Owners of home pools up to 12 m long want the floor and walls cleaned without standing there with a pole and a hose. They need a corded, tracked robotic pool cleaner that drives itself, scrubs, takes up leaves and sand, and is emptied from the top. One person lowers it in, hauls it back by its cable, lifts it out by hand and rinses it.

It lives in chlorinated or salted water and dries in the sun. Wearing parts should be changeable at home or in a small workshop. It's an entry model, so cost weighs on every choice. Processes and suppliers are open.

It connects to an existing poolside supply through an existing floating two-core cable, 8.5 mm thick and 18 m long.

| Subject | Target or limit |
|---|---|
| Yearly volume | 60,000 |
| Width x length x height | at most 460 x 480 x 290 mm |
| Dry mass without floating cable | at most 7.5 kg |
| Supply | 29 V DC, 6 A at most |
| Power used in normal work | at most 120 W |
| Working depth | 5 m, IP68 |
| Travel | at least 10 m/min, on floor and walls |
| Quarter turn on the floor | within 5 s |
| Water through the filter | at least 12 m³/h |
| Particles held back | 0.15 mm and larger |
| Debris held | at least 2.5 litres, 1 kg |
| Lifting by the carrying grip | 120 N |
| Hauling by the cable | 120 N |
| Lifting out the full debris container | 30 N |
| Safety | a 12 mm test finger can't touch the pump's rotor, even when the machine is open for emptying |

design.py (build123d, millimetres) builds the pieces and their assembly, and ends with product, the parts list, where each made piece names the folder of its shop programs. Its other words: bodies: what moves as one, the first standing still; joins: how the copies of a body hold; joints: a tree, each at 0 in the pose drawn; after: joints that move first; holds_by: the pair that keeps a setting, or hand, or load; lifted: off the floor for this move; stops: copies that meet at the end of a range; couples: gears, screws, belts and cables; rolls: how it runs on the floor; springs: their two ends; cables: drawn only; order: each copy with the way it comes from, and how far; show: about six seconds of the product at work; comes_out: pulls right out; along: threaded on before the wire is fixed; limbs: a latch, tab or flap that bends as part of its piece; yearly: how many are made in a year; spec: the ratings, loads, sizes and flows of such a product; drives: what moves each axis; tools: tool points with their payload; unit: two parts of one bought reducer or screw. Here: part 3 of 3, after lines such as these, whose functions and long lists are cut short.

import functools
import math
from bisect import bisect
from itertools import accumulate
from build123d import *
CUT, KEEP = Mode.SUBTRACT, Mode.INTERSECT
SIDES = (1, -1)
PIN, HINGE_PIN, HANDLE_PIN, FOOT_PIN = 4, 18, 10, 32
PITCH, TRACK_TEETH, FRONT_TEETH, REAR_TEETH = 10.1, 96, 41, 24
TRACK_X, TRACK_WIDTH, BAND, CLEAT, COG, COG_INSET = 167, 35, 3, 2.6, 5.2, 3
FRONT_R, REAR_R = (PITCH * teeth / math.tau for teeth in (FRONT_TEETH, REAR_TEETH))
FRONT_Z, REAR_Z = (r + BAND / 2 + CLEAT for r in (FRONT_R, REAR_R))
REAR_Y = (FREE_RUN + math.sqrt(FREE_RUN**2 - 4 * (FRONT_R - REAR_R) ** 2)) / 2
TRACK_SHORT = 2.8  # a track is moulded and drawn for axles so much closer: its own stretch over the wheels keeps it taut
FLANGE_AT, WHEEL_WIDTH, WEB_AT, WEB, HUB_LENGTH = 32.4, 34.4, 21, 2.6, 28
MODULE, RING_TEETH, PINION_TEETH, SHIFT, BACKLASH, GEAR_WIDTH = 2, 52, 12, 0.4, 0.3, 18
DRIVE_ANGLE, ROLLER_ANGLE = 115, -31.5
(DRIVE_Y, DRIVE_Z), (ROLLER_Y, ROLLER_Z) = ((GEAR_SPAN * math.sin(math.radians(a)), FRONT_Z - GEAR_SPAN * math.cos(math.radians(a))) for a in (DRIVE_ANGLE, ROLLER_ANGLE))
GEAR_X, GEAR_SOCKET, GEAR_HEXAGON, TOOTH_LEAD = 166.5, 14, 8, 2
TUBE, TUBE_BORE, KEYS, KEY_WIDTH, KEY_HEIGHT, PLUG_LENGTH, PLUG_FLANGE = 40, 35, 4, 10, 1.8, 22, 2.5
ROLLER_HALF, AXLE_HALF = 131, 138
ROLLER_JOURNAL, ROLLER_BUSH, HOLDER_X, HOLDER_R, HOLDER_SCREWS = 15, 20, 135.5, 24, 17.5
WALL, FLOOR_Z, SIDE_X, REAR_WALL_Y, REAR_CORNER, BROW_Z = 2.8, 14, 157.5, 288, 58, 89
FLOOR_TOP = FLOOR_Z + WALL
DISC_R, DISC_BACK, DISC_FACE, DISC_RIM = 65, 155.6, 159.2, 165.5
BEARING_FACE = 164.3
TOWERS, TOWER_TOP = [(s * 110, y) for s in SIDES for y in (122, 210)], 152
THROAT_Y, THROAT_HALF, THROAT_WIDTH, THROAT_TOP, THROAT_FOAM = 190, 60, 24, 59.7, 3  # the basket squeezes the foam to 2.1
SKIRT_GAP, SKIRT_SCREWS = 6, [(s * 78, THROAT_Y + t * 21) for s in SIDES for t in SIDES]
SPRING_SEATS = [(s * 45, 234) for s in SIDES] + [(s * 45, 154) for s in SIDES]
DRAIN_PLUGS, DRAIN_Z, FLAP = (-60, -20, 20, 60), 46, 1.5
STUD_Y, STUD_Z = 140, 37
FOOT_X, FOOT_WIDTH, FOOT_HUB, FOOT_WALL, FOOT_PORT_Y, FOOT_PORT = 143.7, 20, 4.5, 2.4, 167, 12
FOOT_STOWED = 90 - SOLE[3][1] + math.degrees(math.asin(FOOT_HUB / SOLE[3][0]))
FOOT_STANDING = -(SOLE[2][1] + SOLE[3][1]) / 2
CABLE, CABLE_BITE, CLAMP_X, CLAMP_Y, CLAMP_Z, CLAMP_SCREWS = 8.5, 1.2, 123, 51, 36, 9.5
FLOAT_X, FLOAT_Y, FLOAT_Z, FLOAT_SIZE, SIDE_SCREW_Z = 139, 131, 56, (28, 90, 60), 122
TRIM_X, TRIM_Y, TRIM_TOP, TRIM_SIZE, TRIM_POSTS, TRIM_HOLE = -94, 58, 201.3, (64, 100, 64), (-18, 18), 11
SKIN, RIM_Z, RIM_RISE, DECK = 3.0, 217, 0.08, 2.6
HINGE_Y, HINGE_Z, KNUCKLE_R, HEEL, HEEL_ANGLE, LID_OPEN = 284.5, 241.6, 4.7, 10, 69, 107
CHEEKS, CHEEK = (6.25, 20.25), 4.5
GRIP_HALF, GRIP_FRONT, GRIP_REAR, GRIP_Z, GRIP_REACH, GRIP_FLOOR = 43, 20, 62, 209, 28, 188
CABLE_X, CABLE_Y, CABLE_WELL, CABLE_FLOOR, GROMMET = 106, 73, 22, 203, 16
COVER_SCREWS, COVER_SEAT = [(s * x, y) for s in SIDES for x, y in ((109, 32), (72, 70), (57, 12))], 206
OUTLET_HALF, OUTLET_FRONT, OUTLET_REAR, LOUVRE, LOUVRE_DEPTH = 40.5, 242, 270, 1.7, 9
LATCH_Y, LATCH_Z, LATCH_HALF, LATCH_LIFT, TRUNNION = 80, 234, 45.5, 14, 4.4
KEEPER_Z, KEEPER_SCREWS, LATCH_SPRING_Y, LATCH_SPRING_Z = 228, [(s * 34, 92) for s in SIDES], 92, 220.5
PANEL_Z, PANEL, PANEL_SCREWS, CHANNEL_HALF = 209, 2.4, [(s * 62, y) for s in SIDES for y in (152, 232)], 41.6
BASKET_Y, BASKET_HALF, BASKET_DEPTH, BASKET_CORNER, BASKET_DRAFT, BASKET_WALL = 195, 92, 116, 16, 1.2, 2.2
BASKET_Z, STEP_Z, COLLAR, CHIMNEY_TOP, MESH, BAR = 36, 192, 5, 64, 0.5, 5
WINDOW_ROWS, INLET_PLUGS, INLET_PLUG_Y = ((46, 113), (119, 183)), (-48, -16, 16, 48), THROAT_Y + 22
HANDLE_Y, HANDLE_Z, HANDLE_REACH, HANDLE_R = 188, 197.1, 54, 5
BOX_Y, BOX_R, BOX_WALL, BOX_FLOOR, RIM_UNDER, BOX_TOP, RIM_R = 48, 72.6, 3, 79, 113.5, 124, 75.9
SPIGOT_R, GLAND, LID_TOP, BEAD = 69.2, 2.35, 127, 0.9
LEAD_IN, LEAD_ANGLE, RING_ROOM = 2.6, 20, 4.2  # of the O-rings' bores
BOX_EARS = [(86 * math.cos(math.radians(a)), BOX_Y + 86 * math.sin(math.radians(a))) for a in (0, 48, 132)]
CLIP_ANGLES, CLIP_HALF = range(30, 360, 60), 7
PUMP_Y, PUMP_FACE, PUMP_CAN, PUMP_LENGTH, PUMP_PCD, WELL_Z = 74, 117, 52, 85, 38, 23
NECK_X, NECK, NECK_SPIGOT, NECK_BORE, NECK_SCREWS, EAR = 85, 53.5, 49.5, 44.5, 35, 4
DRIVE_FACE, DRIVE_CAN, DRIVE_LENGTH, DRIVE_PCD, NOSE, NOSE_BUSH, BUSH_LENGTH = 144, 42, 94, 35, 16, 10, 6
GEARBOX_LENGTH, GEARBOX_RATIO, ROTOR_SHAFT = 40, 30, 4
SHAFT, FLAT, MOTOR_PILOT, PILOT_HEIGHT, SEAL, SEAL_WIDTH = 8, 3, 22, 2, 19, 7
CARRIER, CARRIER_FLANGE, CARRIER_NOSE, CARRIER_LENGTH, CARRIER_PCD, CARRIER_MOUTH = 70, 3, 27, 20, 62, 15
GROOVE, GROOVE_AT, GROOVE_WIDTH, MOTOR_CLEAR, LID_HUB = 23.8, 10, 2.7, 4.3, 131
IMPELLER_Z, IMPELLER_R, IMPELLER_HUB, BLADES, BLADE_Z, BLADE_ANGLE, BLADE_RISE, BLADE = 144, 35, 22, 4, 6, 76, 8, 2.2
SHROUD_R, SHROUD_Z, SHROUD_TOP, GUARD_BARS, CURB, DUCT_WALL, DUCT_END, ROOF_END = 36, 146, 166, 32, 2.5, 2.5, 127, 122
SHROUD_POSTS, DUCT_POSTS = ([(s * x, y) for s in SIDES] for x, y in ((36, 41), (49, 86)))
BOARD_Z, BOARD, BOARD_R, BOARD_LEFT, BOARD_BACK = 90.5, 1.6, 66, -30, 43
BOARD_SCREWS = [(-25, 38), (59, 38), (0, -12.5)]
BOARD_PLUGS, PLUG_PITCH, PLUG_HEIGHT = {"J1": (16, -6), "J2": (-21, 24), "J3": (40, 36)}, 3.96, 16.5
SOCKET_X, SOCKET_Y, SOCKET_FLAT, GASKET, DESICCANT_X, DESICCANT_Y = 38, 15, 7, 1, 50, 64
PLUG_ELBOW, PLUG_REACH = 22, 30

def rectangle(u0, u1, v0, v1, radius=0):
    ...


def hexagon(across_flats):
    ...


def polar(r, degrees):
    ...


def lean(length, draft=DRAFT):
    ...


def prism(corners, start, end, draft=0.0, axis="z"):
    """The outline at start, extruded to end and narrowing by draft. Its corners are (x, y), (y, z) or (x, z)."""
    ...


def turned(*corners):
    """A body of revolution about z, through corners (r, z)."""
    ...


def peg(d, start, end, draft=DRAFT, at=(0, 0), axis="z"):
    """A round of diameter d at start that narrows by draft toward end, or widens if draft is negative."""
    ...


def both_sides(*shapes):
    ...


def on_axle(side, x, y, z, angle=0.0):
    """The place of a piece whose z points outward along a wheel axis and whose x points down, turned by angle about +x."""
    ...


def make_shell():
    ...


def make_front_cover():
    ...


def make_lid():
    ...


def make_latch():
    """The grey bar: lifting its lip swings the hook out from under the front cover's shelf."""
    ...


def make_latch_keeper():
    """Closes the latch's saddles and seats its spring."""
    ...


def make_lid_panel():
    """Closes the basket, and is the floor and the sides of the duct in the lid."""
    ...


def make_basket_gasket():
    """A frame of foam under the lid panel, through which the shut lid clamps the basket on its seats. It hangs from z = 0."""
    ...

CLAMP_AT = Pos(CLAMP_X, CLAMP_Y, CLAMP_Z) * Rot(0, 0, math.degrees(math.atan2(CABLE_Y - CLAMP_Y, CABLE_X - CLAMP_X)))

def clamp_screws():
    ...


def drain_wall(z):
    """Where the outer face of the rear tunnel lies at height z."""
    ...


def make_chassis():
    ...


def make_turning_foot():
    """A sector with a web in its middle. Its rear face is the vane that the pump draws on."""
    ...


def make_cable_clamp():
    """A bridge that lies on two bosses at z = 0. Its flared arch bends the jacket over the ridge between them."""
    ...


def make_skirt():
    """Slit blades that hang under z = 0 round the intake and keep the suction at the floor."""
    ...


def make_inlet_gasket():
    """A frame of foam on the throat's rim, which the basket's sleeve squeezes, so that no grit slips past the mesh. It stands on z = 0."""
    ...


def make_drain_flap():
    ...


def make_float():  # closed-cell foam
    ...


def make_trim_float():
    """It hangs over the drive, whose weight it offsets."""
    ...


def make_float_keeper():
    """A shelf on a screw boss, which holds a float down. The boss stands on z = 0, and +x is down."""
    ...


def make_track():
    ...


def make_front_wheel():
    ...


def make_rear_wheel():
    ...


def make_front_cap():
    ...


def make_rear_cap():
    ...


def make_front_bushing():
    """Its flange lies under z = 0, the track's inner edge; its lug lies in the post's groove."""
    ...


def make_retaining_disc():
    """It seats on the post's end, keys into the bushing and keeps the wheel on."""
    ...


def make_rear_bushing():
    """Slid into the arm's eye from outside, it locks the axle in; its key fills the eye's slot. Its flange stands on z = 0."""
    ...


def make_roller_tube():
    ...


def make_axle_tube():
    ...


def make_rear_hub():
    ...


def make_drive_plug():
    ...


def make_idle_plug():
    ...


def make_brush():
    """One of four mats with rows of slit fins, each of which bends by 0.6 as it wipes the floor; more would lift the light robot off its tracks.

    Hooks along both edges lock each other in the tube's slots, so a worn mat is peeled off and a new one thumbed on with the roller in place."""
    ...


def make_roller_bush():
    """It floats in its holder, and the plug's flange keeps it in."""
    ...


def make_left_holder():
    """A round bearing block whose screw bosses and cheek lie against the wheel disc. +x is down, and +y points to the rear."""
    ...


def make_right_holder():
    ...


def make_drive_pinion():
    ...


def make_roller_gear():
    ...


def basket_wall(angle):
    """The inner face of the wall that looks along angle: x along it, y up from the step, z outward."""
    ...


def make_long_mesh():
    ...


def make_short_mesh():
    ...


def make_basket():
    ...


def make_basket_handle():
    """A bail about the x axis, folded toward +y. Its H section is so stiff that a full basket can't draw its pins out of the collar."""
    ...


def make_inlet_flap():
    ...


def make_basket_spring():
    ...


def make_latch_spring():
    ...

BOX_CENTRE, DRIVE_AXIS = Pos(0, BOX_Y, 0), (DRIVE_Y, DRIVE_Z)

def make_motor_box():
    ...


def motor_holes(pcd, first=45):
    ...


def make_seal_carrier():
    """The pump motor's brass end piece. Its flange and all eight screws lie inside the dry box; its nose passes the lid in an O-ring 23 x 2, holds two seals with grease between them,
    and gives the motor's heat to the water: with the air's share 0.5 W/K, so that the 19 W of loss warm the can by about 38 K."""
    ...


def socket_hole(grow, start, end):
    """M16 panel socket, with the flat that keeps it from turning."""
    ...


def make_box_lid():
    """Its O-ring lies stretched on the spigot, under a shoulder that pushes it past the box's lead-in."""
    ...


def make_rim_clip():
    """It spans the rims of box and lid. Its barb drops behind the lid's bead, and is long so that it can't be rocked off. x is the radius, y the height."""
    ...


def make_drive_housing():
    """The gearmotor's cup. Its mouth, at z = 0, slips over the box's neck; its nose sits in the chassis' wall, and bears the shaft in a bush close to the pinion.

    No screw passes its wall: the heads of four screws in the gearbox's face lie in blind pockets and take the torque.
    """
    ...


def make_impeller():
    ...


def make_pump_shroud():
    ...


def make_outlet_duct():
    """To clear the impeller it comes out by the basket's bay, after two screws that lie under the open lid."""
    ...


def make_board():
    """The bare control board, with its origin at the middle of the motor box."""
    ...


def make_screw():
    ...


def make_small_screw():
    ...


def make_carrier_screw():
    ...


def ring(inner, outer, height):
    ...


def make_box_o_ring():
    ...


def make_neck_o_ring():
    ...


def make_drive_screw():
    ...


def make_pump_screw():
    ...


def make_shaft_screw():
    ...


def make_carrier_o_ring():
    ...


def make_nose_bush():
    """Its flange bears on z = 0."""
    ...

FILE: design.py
def make_cable_grommet():
    """It grips a wall that ends at z = 0."""
    wall = 0.85 * SKIN
    return turned((CABLE / 2, 2.5), (9.8, 2.5, 1.5), (9.8, 0), (GROMMET / 2 + 0.1, 0), (GROMMET / 2 + 0.1, -wall), (9.2, -wall), (7.6, -wall - 3), (CABLE / 2, -wall - 3))


def make_socket_gasket():
    return ring(16, 20, GASKET + 0.2)


def make_shaft_seal():
    """Its closed back and dust lip lie on z = 0, toward the motor. Its open side and main lip face the water, whose pressure shuts the lip."""
    lip, top = SHAFT / 2 - 0.04, SEAL_WIDTH
    with BuildPart() as seal:
        add(turned((lip, 0), (SEAL / 2 + 0.12, 0), (SEAL / 2 + 0.12, top), (SEAL / 2 - 1.4, top), (SEAL / 2 - 1.6, 2.4), (SHAFT / 2 + 1.8, 2.4), (SHAFT / 2 + 1.6, top - 0.4),
                   (lip, top - 0.4), (lip, top - 1.6), (SHAFT / 2 + 0.6, 3), (lip, 1)))
    return seal.part


def grooved_pin(length):  # its three ridges, 4.25 across, bite into the plastic and are not drawn
    return turned((0, 0), (PIN / 2 - 0.4, 0), (PIN / 2, 0.4), (PIN / 2, length - 0.4), (PIN / 2 - 0.4, length), (0, length))


def make_hinge_pin():
    return grooved_pin(HINGE_PIN)


def make_handle_pin():
    return grooved_pin(HANDLE_PIN)


def make_foot_pin():
    return grooved_pin(FOOT_PIN)


def motor_shaft(inside, reach):
    """A shaft of 8 with two flats and a tapped end."""
    with BuildPart() as shaft:
        add(turned((0, -inside), (SHAFT / 2, -inside), (SHAFT / 2, reach - 0.5), (SHAFT / 2 - 0.5, reach), (1.5, reach), (1.5, reach - 10), (0, reach - 10)))
        add(both_sides(prism(rectangle(FLAT, 6, -5, 5), reach - GEAR_SOCKET - 1, reach)), mode=CUT)
    return shaft.part


DRIVE_REACH, PUMP_REACH = GEAR_X + GEAR_SOCKET - DRIVE_FACE, IMPELLER_Z + GEAR_SOCKET - PUMP_FACE


def make_gearbox():
    """Its face is z = 0, and the motor's nose, M22 x 1, screws into its back."""
    r, back = DRIVE_CAN / 2, -GEARBOX_LENGTH
    with BuildPart() as housing:
        add(turned((11, back), (r - 0.5, back), (r, back + 0.5), (r, -0.5), (r - 0.5, 0), (MOTOR_PILOT / 2, 0), (MOTOR_PILOT / 2, PILOT_HEIGHT),
                   (SHAFT / 2 + 0.02, PILOT_HEIGHT), (SHAFT / 2 + 0.02, -14), (15.3, -14), (15.3, back + 5), (11, back + 5)))
        add([peg(4, 0, -8, 0, at) for at in motor_holes(DRIVE_PCD)], mode=CUT)
    return housing.part


def make_gearbox_shaft():
    with BuildPart() as output:
        add(motor_shaft(15, DRIVE_REACH))
        add(turned((0, -14.1), (15, -14.1), (15, -33), (5.2, -33), (5.2, -22.4), (0, -22.4)))  # the planet carriers
    return output.part


def make_sun_pinion():
    with BuildPart() as sun:
        add(turned((ROTOR_SHAFT / 2, -24), (5, -24), (5, -34), (ROTOR_SHAFT / 2, -34)))
    return sun.part


def make_drive_motor():
    r, face, end, bore = DRIVE_CAN / 2 - 0.5, -GEARBOX_LENGTH, -DRIVE_LENGTH, ROTOR_SHAFT / 2 + 0.02
    with BuildPart() as case:
        add(turned((0, end), (r - 1.5, end), (r, end + 2), (r, face), (11, face), (11, face + 5), (bore, face + 5), (bore, face - 4), (14.5, face - 4), (14.5, end + 16), (8, end + 16),
                   (8, end + 6), (bore, end + 6), (bore, end + 1.5), (0, end + 1.5)))
    return case.part


def make_drive_rotor():
    face, end = -GEARBOX_LENGTH, -DRIVE_LENGTH
    with BuildPart() as rotor:
        add(peg(ROTOR_SHAFT, end + 1.6, -24, 0))
        add(turned((1, face - 4.1), (4, face - 4.1), (11, face - 9), (14, face - 9), (14, end + 22), (11, end + 22), (6, end + 17), (6, end + 7), (1, end + 7)))  # armature and commutator
    return rotor.part


def make_pump_motor():
    r, end = PUMP_CAN / 2, -PUMP_LENGTH
    with BuildPart() as case:
        add(turned((0, end), (18, end), (19, end + 1), (19, end + 14), (r - 1, end + 14), (r, end + 15), (r, -0.5), (r - 0.5, 0), (MOTOR_PILOT / 2, 0), (MOTOR_PILOT / 2, PILOT_HEIGHT),
                   (SHAFT / 2 + 0.02, PILOT_HEIGHT), (SHAFT / 2 + 0.02, -10), (17.5, -10), (17.5, end + 20), (9, end + 20), (9, end + 9), (SHAFT / 2 + 0.02, end + 9), (SHAFT / 2 + 0.02, end + 2), (0, end + 2)))
        add([peg(4, 0, -8, 0, at) for at in motor_holes(PUMP_PCD)], mode=CUT)
    return case.part


def make_pump_rotor():
    end = -PUMP_LENGTH
    with BuildPart() as rotor:
        add(motor_shaft(PUMP_LENGTH - 2.1, PUMP_REACH))
        add(turned((3, -10.1), (7, -10.1), (14, -18), (17, -18), (17, end + 29), (14, end + 29), (8, end + 21), (8, end + 10), (3, end + 10)))  # armature and commutator
    return rotor.part


def make_box_socket():
    """Its flange bears on z = 0; the M16 thread with its flat points down, the M14 coupling up."""
    with BuildPart() as socket:
        add(turned((0, 0), (10, 0), (10, 2.5), (7, 2.5), (7, 10), (5, 10), (5, 3), (0, 3)))
        add(socket_hole(0, -15, 0))
    return socket.part


def make_socket_nut():
    with BuildPart() as nut:
        add(prism(hexagon(20), 0, 4))
        Cylinder(8, 10, mode=CUT)
    return nut.part


def make_cable_plug():
    """It stands on the socket's flange, and the cable leaves along +x."""
    with BuildPart() as plug:
        add(turned((7, 0), (9.5, 0), (9.5, 13, 1), (7.5, 13), (7.5, PLUG_ELBOW + 7.5, 4), (0, PLUG_ELBOW + 7.5), (0, 1), (4.9, 1), (4.9, 7.6), (7, 7.6)))
        add(turned((0, 0), (6.8, 0), (6.8, PLUG_REACH - 10), (5.5, PLUG_REACH), (0, PLUG_REACH)).moved(Pos(0, 0, PLUG_ELBOW) * Rot(0, 90, 0)))
    return plug.part


def make_board_plug():
    with BuildPart() as plug:
        Box(7.9, 8.5, PLUG_HEIGHT, align=(Align.CENTER, Align.CENTER, Align.MIN))
        add(prism(rectangle(-2, 2, 4, 5.6), 5, PLUG_HEIGHT - 2))  # latch and key
    return plug.part


def make_desiccant():
    """It stands in its pocket, and the box lid keeps it there."""
    length = BOX_TOP - BOX_FLOOR - BOX_WALL
    return turned((0, 0), (10, 0, 1), (10, length, 1), (0, length))


# ---------------------------------------------------------------- assembly

RATIO = RING_TEETH / PINION_TEETH
PINION_PHASE, ROLLER_PHASE = (angle * (1 - RATIO) + 360 / PINION_TEETH for angle in (DRIVE_ANGLE, ROLLER_ANGLE))
REAR_PHASE = -math.degrees(REAR_Y % PITCH / REAR_R)
SOCKET_Z, PLUG_TOP = LID_TOP + GASKET, BOARD_Z + BOARD + PLUG_HEIGHT


def front_axle(side, x, angle=0.0):
    return on_axle(side, x, 0, FRONT_Z, angle)


def rear_axle(side, x, angle=REAR_PHASE):
    return on_axle(side, x, REAR_Y, REAR_Z, angle)


def roller_axle(side, x, angle=ROLLER_PHASE):
    return on_axle(side, x, ROLLER_Y, ROLLER_Z, angle)


def drive_axle(x, angle=0.0):
    return on_axle(-1, x, DRIVE_Y, DRIVE_Z, angle)


def pump_axle(z):
    return Pos(0, PUMP_Y, z)


def from_above(spots, z):
    return [Pos(x, y, z) for x, y in spots]


def from_below(spots, z):
    return [Pos(x, y, z) * Rot(180, 0, 0) for x, y in spots]


def hull_side(z, depth=0.0):
    return SIDE_X + lean(z - FLOOR_Z) - depth


if __name__ == "__main__":
    screw, small_screw, shaft_screw, carrier_screw, seal = make_screw(), make_small_screw(), make_shaft_screw(), make_carrier_screw(), make_shaft_seal()
    hinge_pin, handle_pin = make_hinge_pin(), make_handle_pin()
    track, front_wheel, rear_wheel, front_cap, rear_cap = make_track(), make_front_wheel(), make_rear_wheel(), make_front_cap(), make_rear_cap()
    front_bushing, retaining_disc, rear_bushing, rear_hub, roller_bush = make_front_bushing(), make_retaining_disc(), make_rear_bushing(), make_rear_hub(), make_roller_bush()
    foam, float_keeper, basket_spring, long_mesh, short_mesh = make_float(), make_float_keeper(), make_basket_spring(), make_long_mesh(), make_short_mesh()
    brush, clip, board_plug, drive_screw, pump_screw = make_brush(), make_rim_clip(), make_board_plug(), make_drive_screw(), make_pump_screw()
    assembly = Compound(children=[
        Location() * make_chassis(),  # Chassis-1
        Pos(0, THROAT_Y, FLOOR_Z) * make_skirt(),  # Skirt-1
        *[at * screw for at in from_below(SKIRT_SCREWS, FLOOR_Z - 2)],  # Skirt screw
        Pos(0, drain_wall(DRAIN_Z), DRAIN_Z) * Rot(-91, 0, 0) * Rot(0, 0, 180) * make_drain_flap(),  # Drain flap-1
        Plane((FOOT_X, STUD_Y, STUD_Z), x_dir=(0, 1, 0), z_dir=(1, 0, 0)).location * make_turning_foot(),  # Turning foot-1
        on_axle(1, SIDE_X + 4.6 - FOOT_PIN, STUD_Y, STUD_Z) * make_foot_pin(),  # Foot pin-1
        CLAMP_AT * make_cable_clamp(),  # Cable clamp-1
        *[at * screw for at in from_above(clamp_screws(), CLAMP_Z + 3.4)],  # Clamp screw
        *[at * basket_spring for at in from_above(SPRING_SEATS, FLOOR_TOP)],  # Basket spring
        Pos(0, THROAT_Y, THROAT_TOP) * make_inlet_gasket(),  # Inlet gasket-1
        *[Pos(s * FLOAT_X, FLOAT_Y, FLOAT_Z) * foam for s in SIDES],  # Float
        *[on_axle(-s, -hull_side(SIDE_SCREW_Z, WALL + 0.06), FLOAT_Y, SIDE_SCREW_Z) * float_keeper for s in SIDES],  # Float keeper
        *[on_axle(s, hull_side(SIDE_SCREW_Z), FLOAT_Y, SIDE_SCREW_Z) * small_screw for s in SIDES],  # Side screw
        Location() * make_motor_box(),  # Motor box-1
        *[at * screw for at in from_above(BOX_EARS, BOX_FLOOR + 3)],  # Box screw
        Pos(0, BOX_Y, BOARD_Z) * make_board(),  # Board-1
        *[at * board_plug for at in from_above(BOARD_PLUGS.values(), BOARD_Z + BOARD)],  # Board plug
        *[at * small_screw for at in from_above(BOARD_SCREWS, BOARD_Z + BOARD)],  # Board screw
        Pos(DESICCANT_X, DESICCANT_Y, BOX_FLOOR + BOX_WALL) * make_desiccant(),  # Desiccant-1
        Location() * make_box_lid(),  # Box lid-1
        Pos(0, BOX_Y, BOX_TOP - LEAD_IN - RING_ROOM / 2 + 0.2) * make_box_o_ring(),  # Box O-ring-1
        *[BOX_CENTRE * Rot(0, 0, angle) * Rot(90, 0, 0) * clip for angle in CLIP_ANGLES],  # Rim clip
        pump_axle(PUMP_FACE) * make_pump_motor(),  # Pump motor-1
        pump_axle(PUMP_FACE) * make_pump_rotor(),  # Pump rotor-1
        pump_axle(PUMP_FACE) * make_seal_carrier(),  # Seal carrier-1
        pump_axle(PUMP_FACE + GROOVE_AT + GROOVE_WIDTH / 2) * make_carrier_o_ring(),  # Carrier O-ring-1
        pump_axle(PUMP_FACE + PILOT_HEIGHT + SEAL_WIDTH) * seal,  # Shaft seal-1
        pump_axle(PUMP_FACE + PILOT_HEIGHT) * seal,  # Shaft seal-3
        *[pump_axle(PUMP_FACE + CARRIER_FLANGE) * Pos(at) * pump_screw for at in motor_holes(PUMP_PCD)],  # Pump screw
        *[pump_axle(0) * at * carrier_screw for at in from_below(motor_holes(CARRIER_PCD, 0), PUMP_FACE)],  # Carrier screw
        pump_axle(IMPELLER_Z) * make_impeller(),  # Impeller-1
        pump_axle(IMPELLER_Z + GEAR_SOCKET + 2.2) * shaft_screw,  # Shaft screw-1
        Location() * make_pump_shroud(),  # Pump shroud-1
        Location() * make_outlet_duct(),  # Outlet duct-1
        *[at * screw for at in from_above(SHROUD_POSTS, SHROUD_TOP)],  # Shroud screw
        *[at * screw for at in from_above(DUCT_POSTS, SHROUD_TOP + DUCT_WALL)],  # Duct screw
        Pos(SOCKET_X, SOCKET_Y, LID_TOP - 0.1) * make_socket_gasket(),  # Socket gasket-1
        Pos(SOCKET_X, SOCKET_Y, SOCKET_Z) * make_box_socket(),  # Box socket-1
        Pos(SOCKET_X, SOCKET_Y, BOX_TOP - 4) * make_socket_nut(),  # Socket nut-1
        Pos(SOCKET_X, SOCKET_Y, SOCKET_Z + 2.5) * make_cable_plug(),  # Cable plug-1
        drive_axle(NECK_X) * make_drive_housing(),  # Drive housing-1
        drive_axle(NECK_X + LEAD_IN + 1.8) * make_neck_o_ring(),  # Neck O-ring-1
        *[drive_axle(NECK_X + EAR) * Pos(0, t * NECK_SCREWS) * screw for t in SIDES],  # Neck screw
        drive_axle(DRIVE_FACE) * make_drive_motor(),  # Drive motor-1
        drive_axle(DRIVE_FACE) * make_drive_rotor(),  # Drive rotor-1
        drive_axle(DRIVE_FACE) * make_sun_pinion(),  # Sun pinion-1
        drive_axle(DRIVE_FACE) * make_gearbox(),  # Gearbox-1
        drive_axle(DRIVE_FACE, PINION_PHASE) * make_gearbox_shaft(),  # Gearbox shaft-1
        drive_axle(DRIVE_FACE + PILOT_HEIGHT) * seal,  # Shaft seal-2
        drive_axle(GEAR_X - 1.5) * make_nose_bush(),  # Nose bush-1
        *[drive_axle(DRIVE_FACE) * Pos(at) * drive_screw for at in motor_holes(DRIVE_PCD)],  # Drive screw
        drive_axle(GEAR_X, PINION_PHASE) * make_drive_pinion(),  # Drive pinion-1
        drive_axle(GEAR_X + GEAR_SOCKET + 2.2) * shaft_screw,  # Shaft screw-2
        roller_axle(1, 0) * make_roller_tube(),  # Roller tube-1
        *[roller_axle(1, 0, ROLLER_PHASE + (k + 0.5) * 360 / KEYS) * brush for k in range(KEYS)],  # Brush
        roller_axle(1, ROLLER_HALF) * make_idle_plug(),  # Idle plug-1
        roller_axle(-1, ROLLER_HALF) * make_drive_plug(),  # Drive plug-1
        *[roller_axle(s, HOLDER_X, 0) * roller_bush for s in SIDES],  # Roller bush
        roller_axle(1, HOLDER_X, 0) * make_left_holder(),  # Left holder-1
        roller_axle(-1, HOLDER_X, 0) * make_right_holder(),  # Right holder-1
        *[roller_axle(s, DISC_FACE, 0) * Pos(0, t * HOLDER_SCREWS) * screw for s in SIDES for t in SIDES],  # Holder screw
        roller_axle(-1, GEAR_X) * make_roller_gear(),  # Roller gear-1
        roller_axle(-1, GEAR_X + GEAR_SOCKET + 2.2) * small_screw,  # Gear screw-1
        rear_axle(1, 0) * make_axle_tube(),  # Axle tube-1
        *[rear_axle(s, AXLE_HALF) * rear_hub for s in SIDES],  # Rear hub
        *[rear_axle(s, BEARING_FACE, 0) * rear_bushing for s in SIDES],  # Rear bushing
        *[rear_axle(s, TRACK_X) * rear_wheel for s in SIDES],  # Rear wheel
        *[rear_axle(s, TRACK_X + WEB_AT + WEB) * screw for s in SIDES],  # Rear screw
        *[rear_axle(s, TRACK_X, REAR_PHASE + 45) * rear_cap for s in SIDES],  # Rear cap
        *[front_axle(s, TRACK_X) * front_bushing for s in SIDES],  # Front bushing
        *[front_axle(s, TRACK_X) * front_wheel for s in SIDES],  # Front wheel
        *[front_axle(s, TRACK_X) * retaining_disc for s in SIDES],  # Retaining disc
        *[front_axle(s, TRACK_X + HUB_LENGTH - 0.6) * screw for s in SIDES],  # Front screw
        *[front_axle(s, TRACK_X, 45) * front_cap for s in SIDES],  # Front cap
        *[Pos(s * (TRACK_X + TRACK_WIDTH / 2), TRACK_SHORT / 2, 0) * track for s in SIDES],  # Track
        Location() * make_shell(),  # Shell-1
        *[at * screw for at in from_above(TOWERS, TOWER_TOP + 2.5)],  # Shell screw
        Location() * make_front_cover(),  # Front cover-1
        *[at * small_screw for at in from_below(COVER_SCREWS, COVER_SEAT - 2.2)],  # Cover screw
        Pos(TRIM_X, TRIM_Y, TRIM_TOP) * make_trim_float(),  # Trim float-1
        Pos(CABLE_X, CABLE_Y, CABLE_FLOOR) * make_cable_grommet(),  # Cable grommet-1
        Location() * make_basket(),  # Basket-1
        *[basket_wall(angle) * long_mesh for angle in (90, 270)],  # Long mesh
        *[basket_wall(angle) * short_mesh for angle in (0, 180)],  # Short mesh

        Pos(0, INLET_PLUG_Y, CHIMNEY_TOP) * make_inlet_flap(),  # Inlet flap-1
        Pos(0, HANDLE_Y, HANDLE_Z) * make_basket_handle(),  # Basket handle-1
        *[on_axle(s, BASKET_HALF + COLLAR + 0.5 - HANDLE_PIN, HANDLE_Y, HANDLE_Z) * handle_pin for s in SIDES],  # Handle pin
        Location() * make_lid(),  # Lid-1
        *[on_axle(s, (sum(CHEEKS) - HINGE_PIN) / 2, HINGE_Y, HINGE_Z) * hinge_pin for s in SIDES],  # Hinge pin
        Location() * make_lid_panel(),  # Lid panel-1
        Pos(0, 0, PANEL_Z) * make_basket_gasket(),  # Basket gasket-1
        *[at * screw for at in from_below(PANEL_SCREWS, PANEL_Z)],  # Panel screw
        Location() * make_latch(),  # Latch-1
        Pos(0, LATCH_SPRING_Y, LATCH_SPRING_Z) * make_latch_spring(),  # Latch spring-1
        Location() * make_latch_keeper(),  # Latch keeper-1
        *[at * small_screw for at in from_below(KEEPER_SCREWS, KEEPER_Z - 2.4)],  # Keeper screw
    ])


# ---------------------------------------------------------------- product

UP, DOWN, LEFT, RIGHT, BACK, AHEAD = [0, 0, 1], [0, 0, -1], [1, 0, 0], [-1, 0, 0], [0, 1, 0], [0, -1, 0]
NAVY, BLUE, PALE, GREY, BLACK, WHITE = (f"{colour} plastic" for colour in ("#232a44", "#5490d2", "#c3c8d0", "#8f96a3", "#1d1e22", "#f3f4f8"))
POM = "acetal (POM)"


def made(material, finish, *names, **more):
    return {name: {"folder": name.lower().replace(" ", "_"), "material": material, "finish": finish, **more} for name in names}


def bought(article, *names, **more):
    return {name: {"bought": article, **more} for name in names}


def copies(name, count, first=1):
    return [f"{name}-{k}" for k in range(first, first + count)]


def put(way, travel, *names):
    return {"put": list(names), "from": way, "travel": travel}


def each_side(name, travel):
    """Copy 1 goes on from the left, copy 2 from the right."""
    return [put(way, travel, f"{name}-{k}") for k, way in ((1, LEFT), (2, RIGHT))]


def thread(d, pitch, start, end, at=(0, 0), male=False):
    return {"male": male, "d": d, "pitch": pitch, "from": [*at, start], "to": [*at, end]}


def lead(colour, d, *points):
    return {"d": d, "finish": f"{colour} rubber", "through": [["frame", list(at), list(way)] for at, way in points]}


def to_plug(ref, pole, heading):
    """The last bend of a core, down into its pole of a board plug."""
    x, y = BOARD_PLUGS[ref]
    top = Vector(x + pole * PLUG_PITCH / 2, y, PLUG_TOP)
    return [(top - Vector(heading) * 6 + Vector(0, 0, 6), heading), (top, DOWN)]


def supply_core(pole, colour):
    """It lies in a loop, so that the box lid can be lifted and the plug pulled."""
    y, z, apart = BOARD_PLUGS["J1"][1], PLUG_TOP + 6, pole * PLUG_PITCH / 2
    return lead(colour, 1.8, ((SOCKET_X - 6, SOCKET_Y + apart, z), RIGHT), ((-10, SOCKET_Y + apart, z), RIGHT), ((-21 - apart, (SOCKET_Y + y) / 2, z), AHEAD), ((-10, y - apart, z), LEFT),
                *to_plug("J1", pole, Vector(1, pole * 0.3, 0).normalized()))


def drive_core(pole, colour):
    tail, y = DRIVE_LENGTH - DRIVE_FACE, BOARD_PLUGS["J2"][1] + 8 + pole * 2
    return lead(colour, 1.8, ((tail, y, DRIVE_Z + 12), LEFT), ((tail + 8, y, DRIVE_Z + 20), UP), ((tail + 16, y, PLUG_TOP + 6), LEFT), *to_plug("J2", pole, (0.8, -0.6, 0)))


def pump_core(pole, colour):
    x, y = BOARD_PLUGS["J3"]
    heading = Vector(x, y - PUMP_Y).normalized()
    at = lambda r, z: Vector(pole * PLUG_PITCH / 2, PUMP_Y, z) + heading * r
    gap, low = PUMP_CAN / 2 + 2.3 - pole * PLUG_PITCH / 2 * heading.X, PUMP_FACE - PUMP_LENGTH + 5
    return lead(colour, 1.8, (at(gap - 9.5, low), heading), (at(gap, low + 9.5), UP), (at(gap, PLUG_TOP), UP), (at(gap + 6, PLUG_TOP + 6), heading), *to_plug("J3", pole, heading))


def floating_cable():
    """From its plug on the motor box, down and under the clamp, and straight up through the grommet. The 18 m beyond the top are left out with the supply."""
    plug, clamp, top = Vector(SOCKET_X + PLUG_REACH, SOCKET_Y, SOCKET_Z + 2.5 + PLUG_ELBOW), Vector(CLAMP_X, CLAMP_Y, CLAMP_Z), Vector(CABLE_X, CABLE_Y, CABLE_FLOOR + 2.5)
    across = Vector(CABLE_X - CLAMP_X, CABLE_Y - CLAMP_Y)
    rise = Vector(0, 0, across.length)
    down = clamp - across + rise
    return lead("blue", CABLE, (plug, LEFT), (Vector(down.X - 40, SOCKET_Y + 4, plug.Z), Vector(4, 1).normalized()), (Vector(down.X, down.Y, plug.Z - 42), DOWN), (down, DOWN), (clamp, across.normalized()),
                (clamp + across + rise, UP), (top, UP))


DUCT_PATH = [[0, 0, 2.3], [0, 36, 9], [0, 15, 22], [0, 7, 17], [0, 0, 40]]
DRIVE_MOTOR = "brushed DC motor 41 mm, 24 V 22 W, 3600 rpm, 0.058 N m, shaft 4"
GEARBOX = "planetary gearbox 42 mm, 30:1, 3 N m, 75% efficient, shaft 8 with two flats"
PUMP_MOTOR = "brushed DC motor 52 mm, 24 V 85 W, 2800 rpm, 0.22 N m, ball bearings, shaft 8 with two flats"

product = {
    "name": "Corded tracked pool cleaner",
    "yearly": 60000,
    "pieces": {
        **made("ASA", NAVY, "Chassis", "Left holder", "Right holder"),
        **made("ASA", WHITE, "Shell"),
        **made("ASA", BLUE, "Front cover", "Lid", "Lid panel", "Front cap", "Rear cap"),
        **made(POM, "#9c9996 plastic", "Latch"),
        **made("ABS", BLACK, "Latch keeper", "Float keeper", "Pump shroud", "Outlet duct"),
        **made("TPU", PALE, "Track"),  # a polyether grade, which bears water
        **made("TPU", BLACK, "Turning foot"),
        **made("TPE", "#a3a8af plastic", "Brush"),
        **made("TPE", BLACK, "Skirt"),
        **made("rubber EPDM", "black rubber", "Drain flap", "Inlet flap"),
        **made("PP-GF30", GREY, "Front wheel", "Rear wheel"),
        **made("PP-GF30", BLACK, "Motor box", "Box lid", "Drive housing"),
        **made("PA6-GF30", BLACK, "Impeller", "Cable clamp"),
        **made("brass CW617N", "brass", "Seal carrier"),
        **made(POM, WHITE, "Front bushing", "Rear bushing", "Roller bush", "Drive pinion", "Roller gear", "Rim clip"),
        **made(POM, GREY, "Retaining disc"),
        **made("PBT-GF30", GREY, "Rear hub", "Drive plug", "Idle plug"),
        **made("PVC", GREY, "Roller tube", "Axle tube"),
        **made("PP", PALE, "Basket"),
        **made("PP-GF30", PALE, "Basket handle"),
        **made("fabric", "white fabric", "Long mesh", "Short mesh"),  # woven polyester with openings of 0.1
        **made("foam", "white foam", "Float", "Trim float"),  # rigid closed-cell PP foam, which keeps its volume at 5 m depth
        **made("foam", "black foam", "Basket gasket", "Inlet gasket"),  # closed-cell EPDM with an adhesive back
        **made("stainless steel 304", "stainless steel", "Basket spring", "Latch spring", flexible=True),
        **made("FR4", "green plastic", "Board"),
        **bought("TAPPING 3.9x16", "Skirt screw", "Box screw", "Shroud screw", "Duct screw", "Clamp screw", "Neck screw", "Holder screw",
                 "Rear screw", "Front screw", "Shell screw", "Panel screw", finish="stainless steel", material="stainless steel 316"),
        **bought("TAPPING 2.9x9.5", "Side screw", "Board screw", "Gear screw", "Cover screw", "Keeper screw", finish="stainless steel", material="stainless steel 316"),
        **bought("TAPPING 2.9x13", "Carrier screw", finish="stainless steel", material="stainless steel 316"),
        **bought("ISO4762 M4x6", "Drive screw", finish="stainless steel", material="stainless steel 316"),
        **bought("ISO7045 M4x8", "Pump screw", finish="stainless steel", material="stainless steel 316"),
        **bought("ISO7045 M3x10", "Shaft screw", finish="stainless steel", material="stainless steel 316"),  # with a nylon locking patch
        **bought("centre-grooved pin 4 x 18, ISO 8742", "Hinge pin", finish="stainless steel", material="stainless steel 316", grams=1.8),
        **bought("grooved pin 4 x 10, ISO 8740", "Handle pin", finish="stainless steel", material="stainless steel 316", grams=1),
        **bought("half-length grooved pin 4 x 32, ISO 8745", "Foot pin", finish="stainless steel", material="stainless steel 316", grams=3.2),
        **bought("ORING 23x2", "Carrier O-ring", material="rubber NBR"),
        **bought("ORING 135x3", "Box O-ring", material="rubber NBR"),
        **bought("ORING 48x2.5", "Neck O-ring", material="rubber NBR"),
        **bought("twin-lip shaft seal 8 x 19 x 7", "Shaft seal", material="rubber NBR", finish="black rubber", grams=3),
        **bought("flanged polymer plain bearing 8 x 10 x 7, for use under water", "Nose bush", material=POM, finish=WHITE, grams=0.5),
        **bought("rubber grommet for a cable of 8.5, a hole of 16 and a wall of 2.5", "Cable grommet", material="rubber EPDM", finish="black rubber", grams=2),
        **bought("flat gasket 16 x 20 x 1.2", "Socket gasket", material="rubber NBR", finish="black rubber", grams=0.2),
        **bought(DRIVE_MOTOR, "Drive motor", material="steel", finish="zinc steel", grams=220, threads=[thread(22, 1, -GEARBOX_LENGTH, 5 - GEARBOX_LENGTH, male=True)]),
        **bought(DRIVE_MOTOR, "Drive rotor", material="steel", finish="copper", grams=95),
        **bought(GEARBOX, "Sun pinion", material="steel", finish="blackened steel", grams=5),
        **bought(GEARBOX, "Gearbox", material="steel", finish="zinc steel", grams=220,
                 threads=[thread(22, 1, -GEARBOX_LENGTH, 5 - GEARBOX_LENGTH), *(thread(4, 0.7, 0, -8, at) for at in motor_holes(DRIVE_PCD))]),
        **bought(GEARBOX, "Gearbox shaft", material="stainless steel 316", finish="stainless steel", grams=85, threads=[thread(3, 0.5, DRIVE_REACH, DRIVE_REACH - 10)]),
        **bought(PUMP_MOTOR, "Pump motor", material="steel", finish="zinc steel", grams=580, threads=[thread(4, 0.7, 0, -8, at) for at in motor_holes(PUMP_PCD)]),
        **bought(PUMP_MOTOR, "Pump rotor", material="stainless steel 316", finish="stainless steel", grams=300, threads=[thread(3, 0.5, PUMP_REACH, PUMP_REACH - 10)]),
        **bought("keyed 2-pin panel socket M16 with a flat, IP68, 30 V 10 A", "Box socket", material="PA6", finish=BLACK, grams=9, threads=[thread(16, 1.5, 0, -12, male=True), thread(14, 1, 10, 2.5, male=True)]),
        **bought("plastic lock nut M16 x 1.5, 20 across flats", "Socket nut", material="PA6", finish=BLACK, grams=1, threads=[thread(16, 1.5, 0, 4)]),
        **bought("keyed 2-pin angled cable plug with screw terminals and gland, IP68, 30 V 10 A", "Cable plug", material="PA6", finish=BLACK, grams=14, threads=[thread(14, 1, 0, 7.5)]),
        **bought("JST VH 2-pin header with its latching plug, 10 A", "Board plug", material="PA6", finish=WHITE, grams=2),
        **bought("silica gel canister 20 x 42", "Desiccant", material="HDPE", finish=WHITE, grams=8),
    },
    "bodies": {
        "frame": ["Chassis-1"],
        "drive rotor": ["Drive rotor-1", "Sun pinion-1"],
        "pinion": ["Gearbox shaft-1", "Drive pinion-1", "Shaft screw-2"],
        "right wheel": ["Front wheel-2", "Front cap-2"],
        "left wheel": ["Front wheel-1", "Front cap-1"],
        "rear axle": ["Axle tube-1", *copies("Rear hub", 2), *copies("Rear wheel", 2), *copies("Rear screw", 2), *copies("Rear cap", 2)],
        "roller": ["Roller tube-1", *copies("Brush", KEYS), "Idle plug-1", "Drive plug-1", "Roller gear-1", "Gear screw-1"],
        "impeller": ["Pump rotor-1", "Impeller-1", "Shaft screw-1"],
        "foot": ["Turning foot-1"],
        "lid": ["Lid-1", "Lid panel-1", "Basket gasket-1", *copies("Panel screw", 4), "Latch keeper-1", *copies("Keeper screw", 2), "Latch spring-1"],
        "latch": ["Latch-1"],
        "basket": ["Basket-1", *copies("Long mesh", 2), *copies("Short mesh", 2), "Inlet flap-1"],
        "handle": ["Basket handle-1", *copies("Handle pin", 2)],
    },
    "joins": [
        ["Drain flap-1", "Chassis-1", "snap"], ["Inlet flap-1", "Basket-1", "snap"],
        ["Trim float-1", "Shell-1", "press"], ["Box O-ring-1", "Box lid-1", "press"], ["Neck O-ring-1", "Motor box-1", "press"],
        ["Shaft seal-1", "Seal carrier-1", "press"], ["Shaft seal-3", "Seal carrier-1", "press"], ["Shaft seal-2", "Drive housing-1", "press"], ["Nose bush-1", "Drive housing-1", "press"],
        ["Carrier O-ring-1", "Seal carrier-1", "snap"], ["Cable grommet-1", "Front cover-1", "snap"], ["Foot pin-1", "Chassis-1", "press"], ["Basket gasket-1", "Lid panel-1", "glue"], ["Inlet gasket-1", "Chassis-1", "glue"],
        ["Sun pinion-1", "Drive rotor-1", "press"], ["Idle plug-1", "Roller tube-1", "press"], ["Drive plug-1", "Roller tube-1", "press"],
        *[[hub, "Axle tube-1", "press"] for hub in copies("Rear hub", 2)],
        *[[f"{end} cap-{k}", f"{end} wheel-{k}", "snap"] for end in ("Front", "Rear") for k in (1, 2)],
        *[[spring, "Chassis-1", "press"] for spring in copies("Basket spring", 4)],
        *[[plug, "Board-1", "solder"] for plug in copies("Board plug", 3)],  # only the header is soldered, and the plug latches into it
        *[[mesh, "Basket-1", "overmould"] for mesh in copies("Long mesh", 2) + copies("Short mesh", 2)],
        *[[clip, "Box lid-1", "snap"] for clip in copies("Rim clip", 6)],
        *[[pin, "Shell-1", "press"] for pin in copies("Hinge pin", 2)],
        *[[pin, "Basket handle-1", "press"] for pin in copies("Handle pin", 2)],
    ],
    "joints": [
        {"name": "drive", "type": "hinge", "on": "frame", "moves": "pinion", "at": [-GEAR_X, DRIVE_Y, DRIVE_Z], "axis": LEFT},
        {"name": "drive rotor", "type": "hinge", "on": "frame", "moves": "drive rotor", "at": [GEARBOX_LENGTH - DRIVE_FACE, DRIVE_Y, DRIVE_Z], "axis": LEFT},
        {"name": "right wheel", "type": "hinge", "on": "frame", "moves": "right wheel", "at": [-TRACK_X - HUB_LENGTH / 2, 0, FRONT_Z], "axis": LEFT},
        {"name": "left wheel", "type": "hinge", "on": "frame", "moves": "left wheel", "at": [TRACK_X + HUB_LENGTH / 2, 0, FRONT_Z], "axis": LEFT},
        {"name": "rear axle", "type": "hinge", "on": "frame", "moves": "rear axle", "at": [0, REAR_Y, REAR_Z], "axis": LEFT},
        {"name": "roller", "type": "hinge", "on": "frame", "moves": "roller", "at": [0, ROLLER_Y, ROLLER_Z], "axis": LEFT},
        {"name": "pump", "type": "hinge", "on": "frame", "moves": "impeller", "at": [0, PUMP_Y, PUMP_FACE], "axis": UP},
        {"name": "foot", "type": "hinge", "on": "frame", "moves": "foot", "at": [FOOT_X, STUD_Y, STUD_Z], "axis": LEFT, "range": [FOOT_STANDING, FOOT_STOWED], "holds_by": "load", "lifted": True},
        {"name": "lid", "type": "hinge", "on": "frame", "moves": "lid", "at": [0, HINGE_Y, HINGE_Z], "axis": RIGHT, "range": [0, LID_OPEN], "after": {"latch": LATCH_LIFT}, "holds_by": "hand"},
        {"name": "latch", "type": "hinge", "on": "lid", "moves": "latch", "at": [0, LATCH_Y, LATCH_Z], "axis": RIGHT, "range": [0, LATCH_LIFT]},
        {"name": "basket", "type": "slide", "on": "frame", "moves": "basket", "at": [0, BASKET_Y, BASKET_Z], "axis": UP, "range": [0, 210], "after": {"latch": LATCH_LIFT, "lid": LID_OPEN}, "comes_out": True, "holds_by": "hand"},
        {"name": "handle", "type": "hinge", "on": "basket", "moves": "handle", "at": [0, HANDLE_Y, HANDLE_Z], "axis": LEFT, "range": [0, 90], "after": {"latch": LATCH_LIFT, "lid": LID_OPEN}, "holds_by": "hand"},
    ],
    "stops": [
        {"joint": "foot", "at": FOOT_STANDING, "between": ["Turning foot-1", "Chassis-1"]}, {"joint": "foot", "at": FOOT_STOWED, "between": ["Turning foot-1", "Chassis-1"]},
        {"joint": "basket", "at": 0, "between": ["Basket-1", "Chassis-1"]},
        {"joint": "lid", "at": 0, "between": ["Lid-1", "Shell-1"]}, {"joint": "lid", "at": LID_OPEN, "between": ["Lid-1", "Shell-1"]},
        {"joint": "latch", "at": 0, "between": ["Latch-1", "Lid-1"]}, {"joint": "latch", "at": LATCH_LIFT, "between": ["Latch-1", "Latch keeper-1"]},
        {"joint": "handle", "at": 0, "between": ["Basket handle-1", "Basket-1"]}, {"joint": "handle", "at": 90, "between": ["Basket handle-1", "Basket-1"]},
    ],
    "couples": [
        {"follows": "drive rotor", "drive": "drive", "ratio": GEARBOX_RATIO, "between": ["Sun pinion-1", "Gearbox shaft-1"], "unit": True},
        {"follows": "right wheel", "drive": "drive", "ratio": 1 / RATIO, "between": ["Front wheel-2", "Drive pinion-1"]},
        {"follows": "roller", "drive": "right wheel", "ratio": RATIO, "between": ["Roller gear-1", "Front wheel-2"]},
        # The tracks are toothed, so the true ratio is 41 to 24, not that of the wheels' diameters
        {"follows": "rear axle", "drive": "right wheel", "between": ["Rear wheel-2", "Front wheel-2"], "belt": "Track-2"},
        {"follows": "left wheel", "drive": "rear axle", "between": ["Front wheel-1", "Rear wheel-1"], "belt": "Track-1"},
    ],
    "limbs": [
        {"name": "drain flap", "of": "Drain flap-1", "box": [[-80, -40, -0.5], [80, -6, 2]], "at": [0, drain_wall(DRAIN_Z - 6) + FLAP, DRAIN_Z - 6], "axis": LEFT, "range": [0, 30]},
        {"name": "inlet flap", "of": "Inlet flap-1", "box": [[-70, -40, -0.5], [70, -6, 2]], "at": [0, INLET_PLUG_Y - 6, CHIMNEY_TOP + FLAP], "axis": RIGHT, "range": [0, 60]},
    ],
    "springs": [{"copy": "Latch spring-1", "from": ["lid", [0, LATCH_SPRING_Y, LATCH_SPRING_Z]], "to": ["latch", [0, LATCH_SPRING_Y, LATCH_Z - 1.5]]}],
    "rolls": {"along": AHEAD, "wheels": [["right wheel", "Front wheel-2"], ["left wheel", "Front wheel-1"]], "driven_by": "right wheel"},
    "drives": [
        {"joint": "drive", "by": ["Drive motor-1", "Drive rotor-1"], "rated": 1.3, "peak": 2.4, "speed": 720, "brake": False},
        {"joint": "pump", "by": ["Pump motor-1", "Pump rotor-1"], "rated": 0.22, "peak": 0.5, "speed": 16800, "brake": False},
    ],
    # It travels 11.5 m a minute. By estimate the pump moves 14 m3/h at 0.07 bar with 0.2 N m; nearly half of that enters at the unsealed laps of shell, chassis and lid.
    # The jet gives 10 N, 9 down and 3.5 ahead.
    "tools": [{"on": "Basket-1", "at": [0, BASKET_Y, BASKET_Z + 50], "payload_kg": 1}],
    # Supply rail: 29 V DC, 6 A at most, from the poolside supply (left out) through the floating cable, its plug, the box socket and J1 with an 8 A fuse.
    # Logic rail: 3.3 V, 30 mA, from the board's regulator, for the controller and its inertial sensor, which gives tilt, heading and the box's temperature.
    # Drive motor: 1.2 A rated, from the reversing bridge, which limits it to 2.2 A, through J2. Pump motor: 3.5 A rated, started softly, from the power transistor through J3.
    # Both currents are read on shunts, and at 5.8 A together the board throttles the pump; there are no encoders and no brakes. The supply's switch is the stop button and cuts everything.
    "cables": [floating_cable(), *[core(pole, colour) for core in (supply_core, drive_core, pump_core) for pole, colour in ((-1, "red"), (1, "black"))]],
    "order": [
        {"put": ["Chassis-1"]},
        put(BACK, 70, "Drain flap-1"), put(DOWN, 30, "Skirt-1"), put(DOWN, 30, *copies("Skirt screw", 4)), put(UP, 170, *copies("Basket spring", 4)), put(UP, 120, "Inlet gasket-1"),
        put(DOWN, 50, "Turning foot-1"), put(LEFT, 60, "Foot pin-1"),
        put(UP, 120, *copies("Float", 2)), put(UP, 60, *copies("Float keeper", 2)), *each_side("Side screw", 50),
        {"group": "sealed motor", "steps": [
            {"put": ["Seal carrier-1"]}, put(DOWN, 25, "Shaft seal-1"), put(DOWN, 20, "Shaft seal-3"), put(UP, 15, "Carrier O-ring-1"),
            put(DOWN, 60, "Pump motor-1", "Pump rotor-1"), put(UP, 50, *copies("Pump screw", 4))]},
        {"group": "pump head", "steps": [
            {"put": ["Box lid-1"]}, put(UP, 45, "Socket gasket-1"), put(UP, 60, "Box socket-1"), put(DOWN, 20, "Socket nut-1"), put(DOWN, 20, "Box O-ring-1"),
            put(DOWN, 60, "@sealed motor"), put(DOWN, 100, *copies("Carrier screw", 4))]},
        # Motor and gearbox come from their seller as one
        {"group": "gearmotor", "steps": [{"put": ["Drive motor-1", "Drive rotor-1"]}, put(RIGHT, 20, "Gearbox-1", "Gearbox shaft-1", "Sun pinion-1"), put(RIGHT, 45, *copies("Drive screw", 4))]},
        {"group": "drive", "steps": [
            {"put": ["Drive housing-1"]}, put(LEFT, 80, "Shaft seal-2"), put(RIGHT, 15, "Nose bush-1"), put(LEFT, 110, "@gearmotor")]},
        {"group": "control board", "steps": [{"put": ["Board-1"]}, put(UP, 20, *copies("Board plug", 3))]},
        {"group": "motor unit", "steps": [
            {"put": ["Motor box-1"]}, put(UP, 50, "@control board"), put(UP, 50, *copies("Board screw", 3)), put(UP, 50, "Desiccant-1"),
            put(RIGHT, 20, "Neck O-ring-1"), put(RIGHT, 50, "@drive"), put(RIGHT, 110, *copies("Neck screw", 2)), put(UP, 100, "@pump head"),
            *[put([*polar(1, angle), 0], 20, f"Rim clip-{k + 1}") for k, angle in enumerate(CLIP_ANGLES)],
            put(UP, 30, "Impeller-1"), put(UP, 20, "Shaft screw-1"), put(UP, 45, "Pump shroud-1"), put(UP, 60, *copies("Shroud screw", 2))]},
        {"put": ["@motor unit"], "path": [[30, 0, 0], [0, 0, 170]]},
        # The cable is threaded through the top before its plug is wired; the top lies aside on it, and slides down it when its turn comes
        put(UP, 170, *copies("Box screw", 3)), put(UP, 110, "Cable plug-1"), put(UP, 150, "Cable clamp-1"), put(UP, 150, *copies("Clamp screw", 2)),
        put(RIGHT, 30, "Drive pinion-1"), put(RIGHT, 30, "Shaft screw-2"),
        {"group": "brush roller", "steps": [
            {"put": ["Roller tube-1"]}, *[put(LEFT, 270, mat) for mat in copies("Brush", KEYS)], put(LEFT, 30, "Idle plug-1"), put(RIGHT, 30, "Drive plug-1"),
            *each_side("Roller bush", 55), put(LEFT, 35, "Left holder-1"), put(RIGHT, 55, "Right holder-1")]},
        put(DOWN, 90, "@brush roller"), put(LEFT, 50, *copies("Holder screw", 2)), put(RIGHT, 50, *copies("Holder screw", 2, 3)), put(RIGHT, 30, "Roller gear-1"), put(RIGHT, 30, "Gear screw-1"),
        {"group": "cross shaft", "steps": [{"put": ["Axle tube-1"]}, *each_side("Rear hub", 30)]},
        put(DOWN, 70, "@cross shaft"), *each_side("Rear bushing", 55), *each_side("Front bushing", 35),
        *each_side("Track", 40), *each_side("Rear wheel", 40), *each_side("Front wheel", 40),
        *each_side("Retaining disc", 20), *each_side("Front screw", 30), *each_side("Rear screw", 35), *each_side("Front cap", 25), *each_side("Rear cap", 25),
        {"group": "cable cover", "steps": [{"put": ["Front cover-1"]}, put(UP, 50, "Cable grommet-1")]},
        {"group": "top", "steps": [{"put": ["Shell-1"]}, put(UP, 60, "@cable cover"), put(DOWN, 130, *copies("Cover screw", 6)), put(DOWN, 110, "Trim float-1")]},
        put(UP, 160, "@top"), put(UP, 120, *copies("Shell screw", 4)),
        {"put": ["Outlet duct-1"], "path": DUCT_PATH}, put(UP, 90, *copies("Duct screw", 2)),
        # The four meshes lie in the mould, and the basket is moulded over them
        {"group": "filter", "steps": [
            {"put": ["Basket-1"]}, *[put([-c for c in (*polar(1, angle), 0)], 12, mesh) for mesh, angle in zip(copies("Long mesh", 2) + copies("Short mesh", 2), (90, 270, 0, 180))],
            put(UP, 160, "Inlet flap-1"), put(UP, 25, "Basket handle-1"), *each_side("Handle pin", 15)]},
        put(UP, 220, "@filter"),
        {"group": "top lid", "steps": [
            {"put": ["Lid-1"]}, put(DOWN, 35, "Latch-1"), put(DOWN, 25, "Latch spring-1"), put(DOWN, 25, "Latch keeper-1"), put(DOWN, 30, *copies("Keeper screw", 2)),
            put(DOWN, 50, "Lid panel-1"), put(DOWN, 25, *copies("Panel screw", 4)), put(DOWN, 15, "Basket gasket-1")]},
        put(UP, 60, "@top lid"), *each_side("Hinge pin", 20),
    ],
    "show": [
        {"move": {"pump": 720, "inlet flap": 60, "foot": FOOT_STOWED}, "seconds": 0.3},
        {"move": {"drive": 1080, "pump": 4320}, "seconds": 1.5, "steady": True},
        {"move": {"drive": 0, "pump": 7200}, "seconds": 1.5, "steady": True},
        {"move": {"inlet flap": 0, "foot": 0}, "seconds": 0.2},
        {"move": {"drive": -140, "foot": FOOT_STANDING}, "seconds": 0.3},
        {"move": {"drive": 0, "foot": 0}, "seconds": 0.3},
        {"move": {"drain flap": 30}, "seconds": 0.2},
        {"move": {"drain flap": 0, "latch": LATCH_LIFT}, "seconds": 0.3},
        {"move": {"lid": LID_OPEN}, "seconds": 0.7},
        {"move": {"handle": 90}, "seconds": 0.3},
        {"move": {"basket": 160}, "seconds": 0.7},
        {"move": {"basket": 0}, "seconds": 0.5},
        {"move": {"handle": 0}, "seconds": 0.3},
        {"move": {"lid": 0}, "seconds": 0.5},
        {"move": {"latch": 0}, "seconds": 0.2},
    ],
    "spec": {
        "size": [411, 431, 260], "grams": 6500, "volts": 29, "watts": 120, "ip": 68,
        "loads": [{"on": "Basket handle-1", "newtons": 30, "way": UP}, {"on": "Front cover-1", "newtons": 120, "way": UP, "at": [0, GRIP_FRONT - 1.3, GRIP_Z]},
                  {"on": "Cable clamp-1", "newtons": 120, "way": UP}, {"joint": "drive", "newton_metres": 1.3}, {"in": "Motor box-1", "bar": 0.5}],
        "flows": [{"of": "water", "bar": 0.07, "in": [0, THROAT_Y, FLOOR_Z + 4], "out": [0, OUTLET_FRONT + 4, 250], "open": {"inlet flap": 60}}],
    },
}
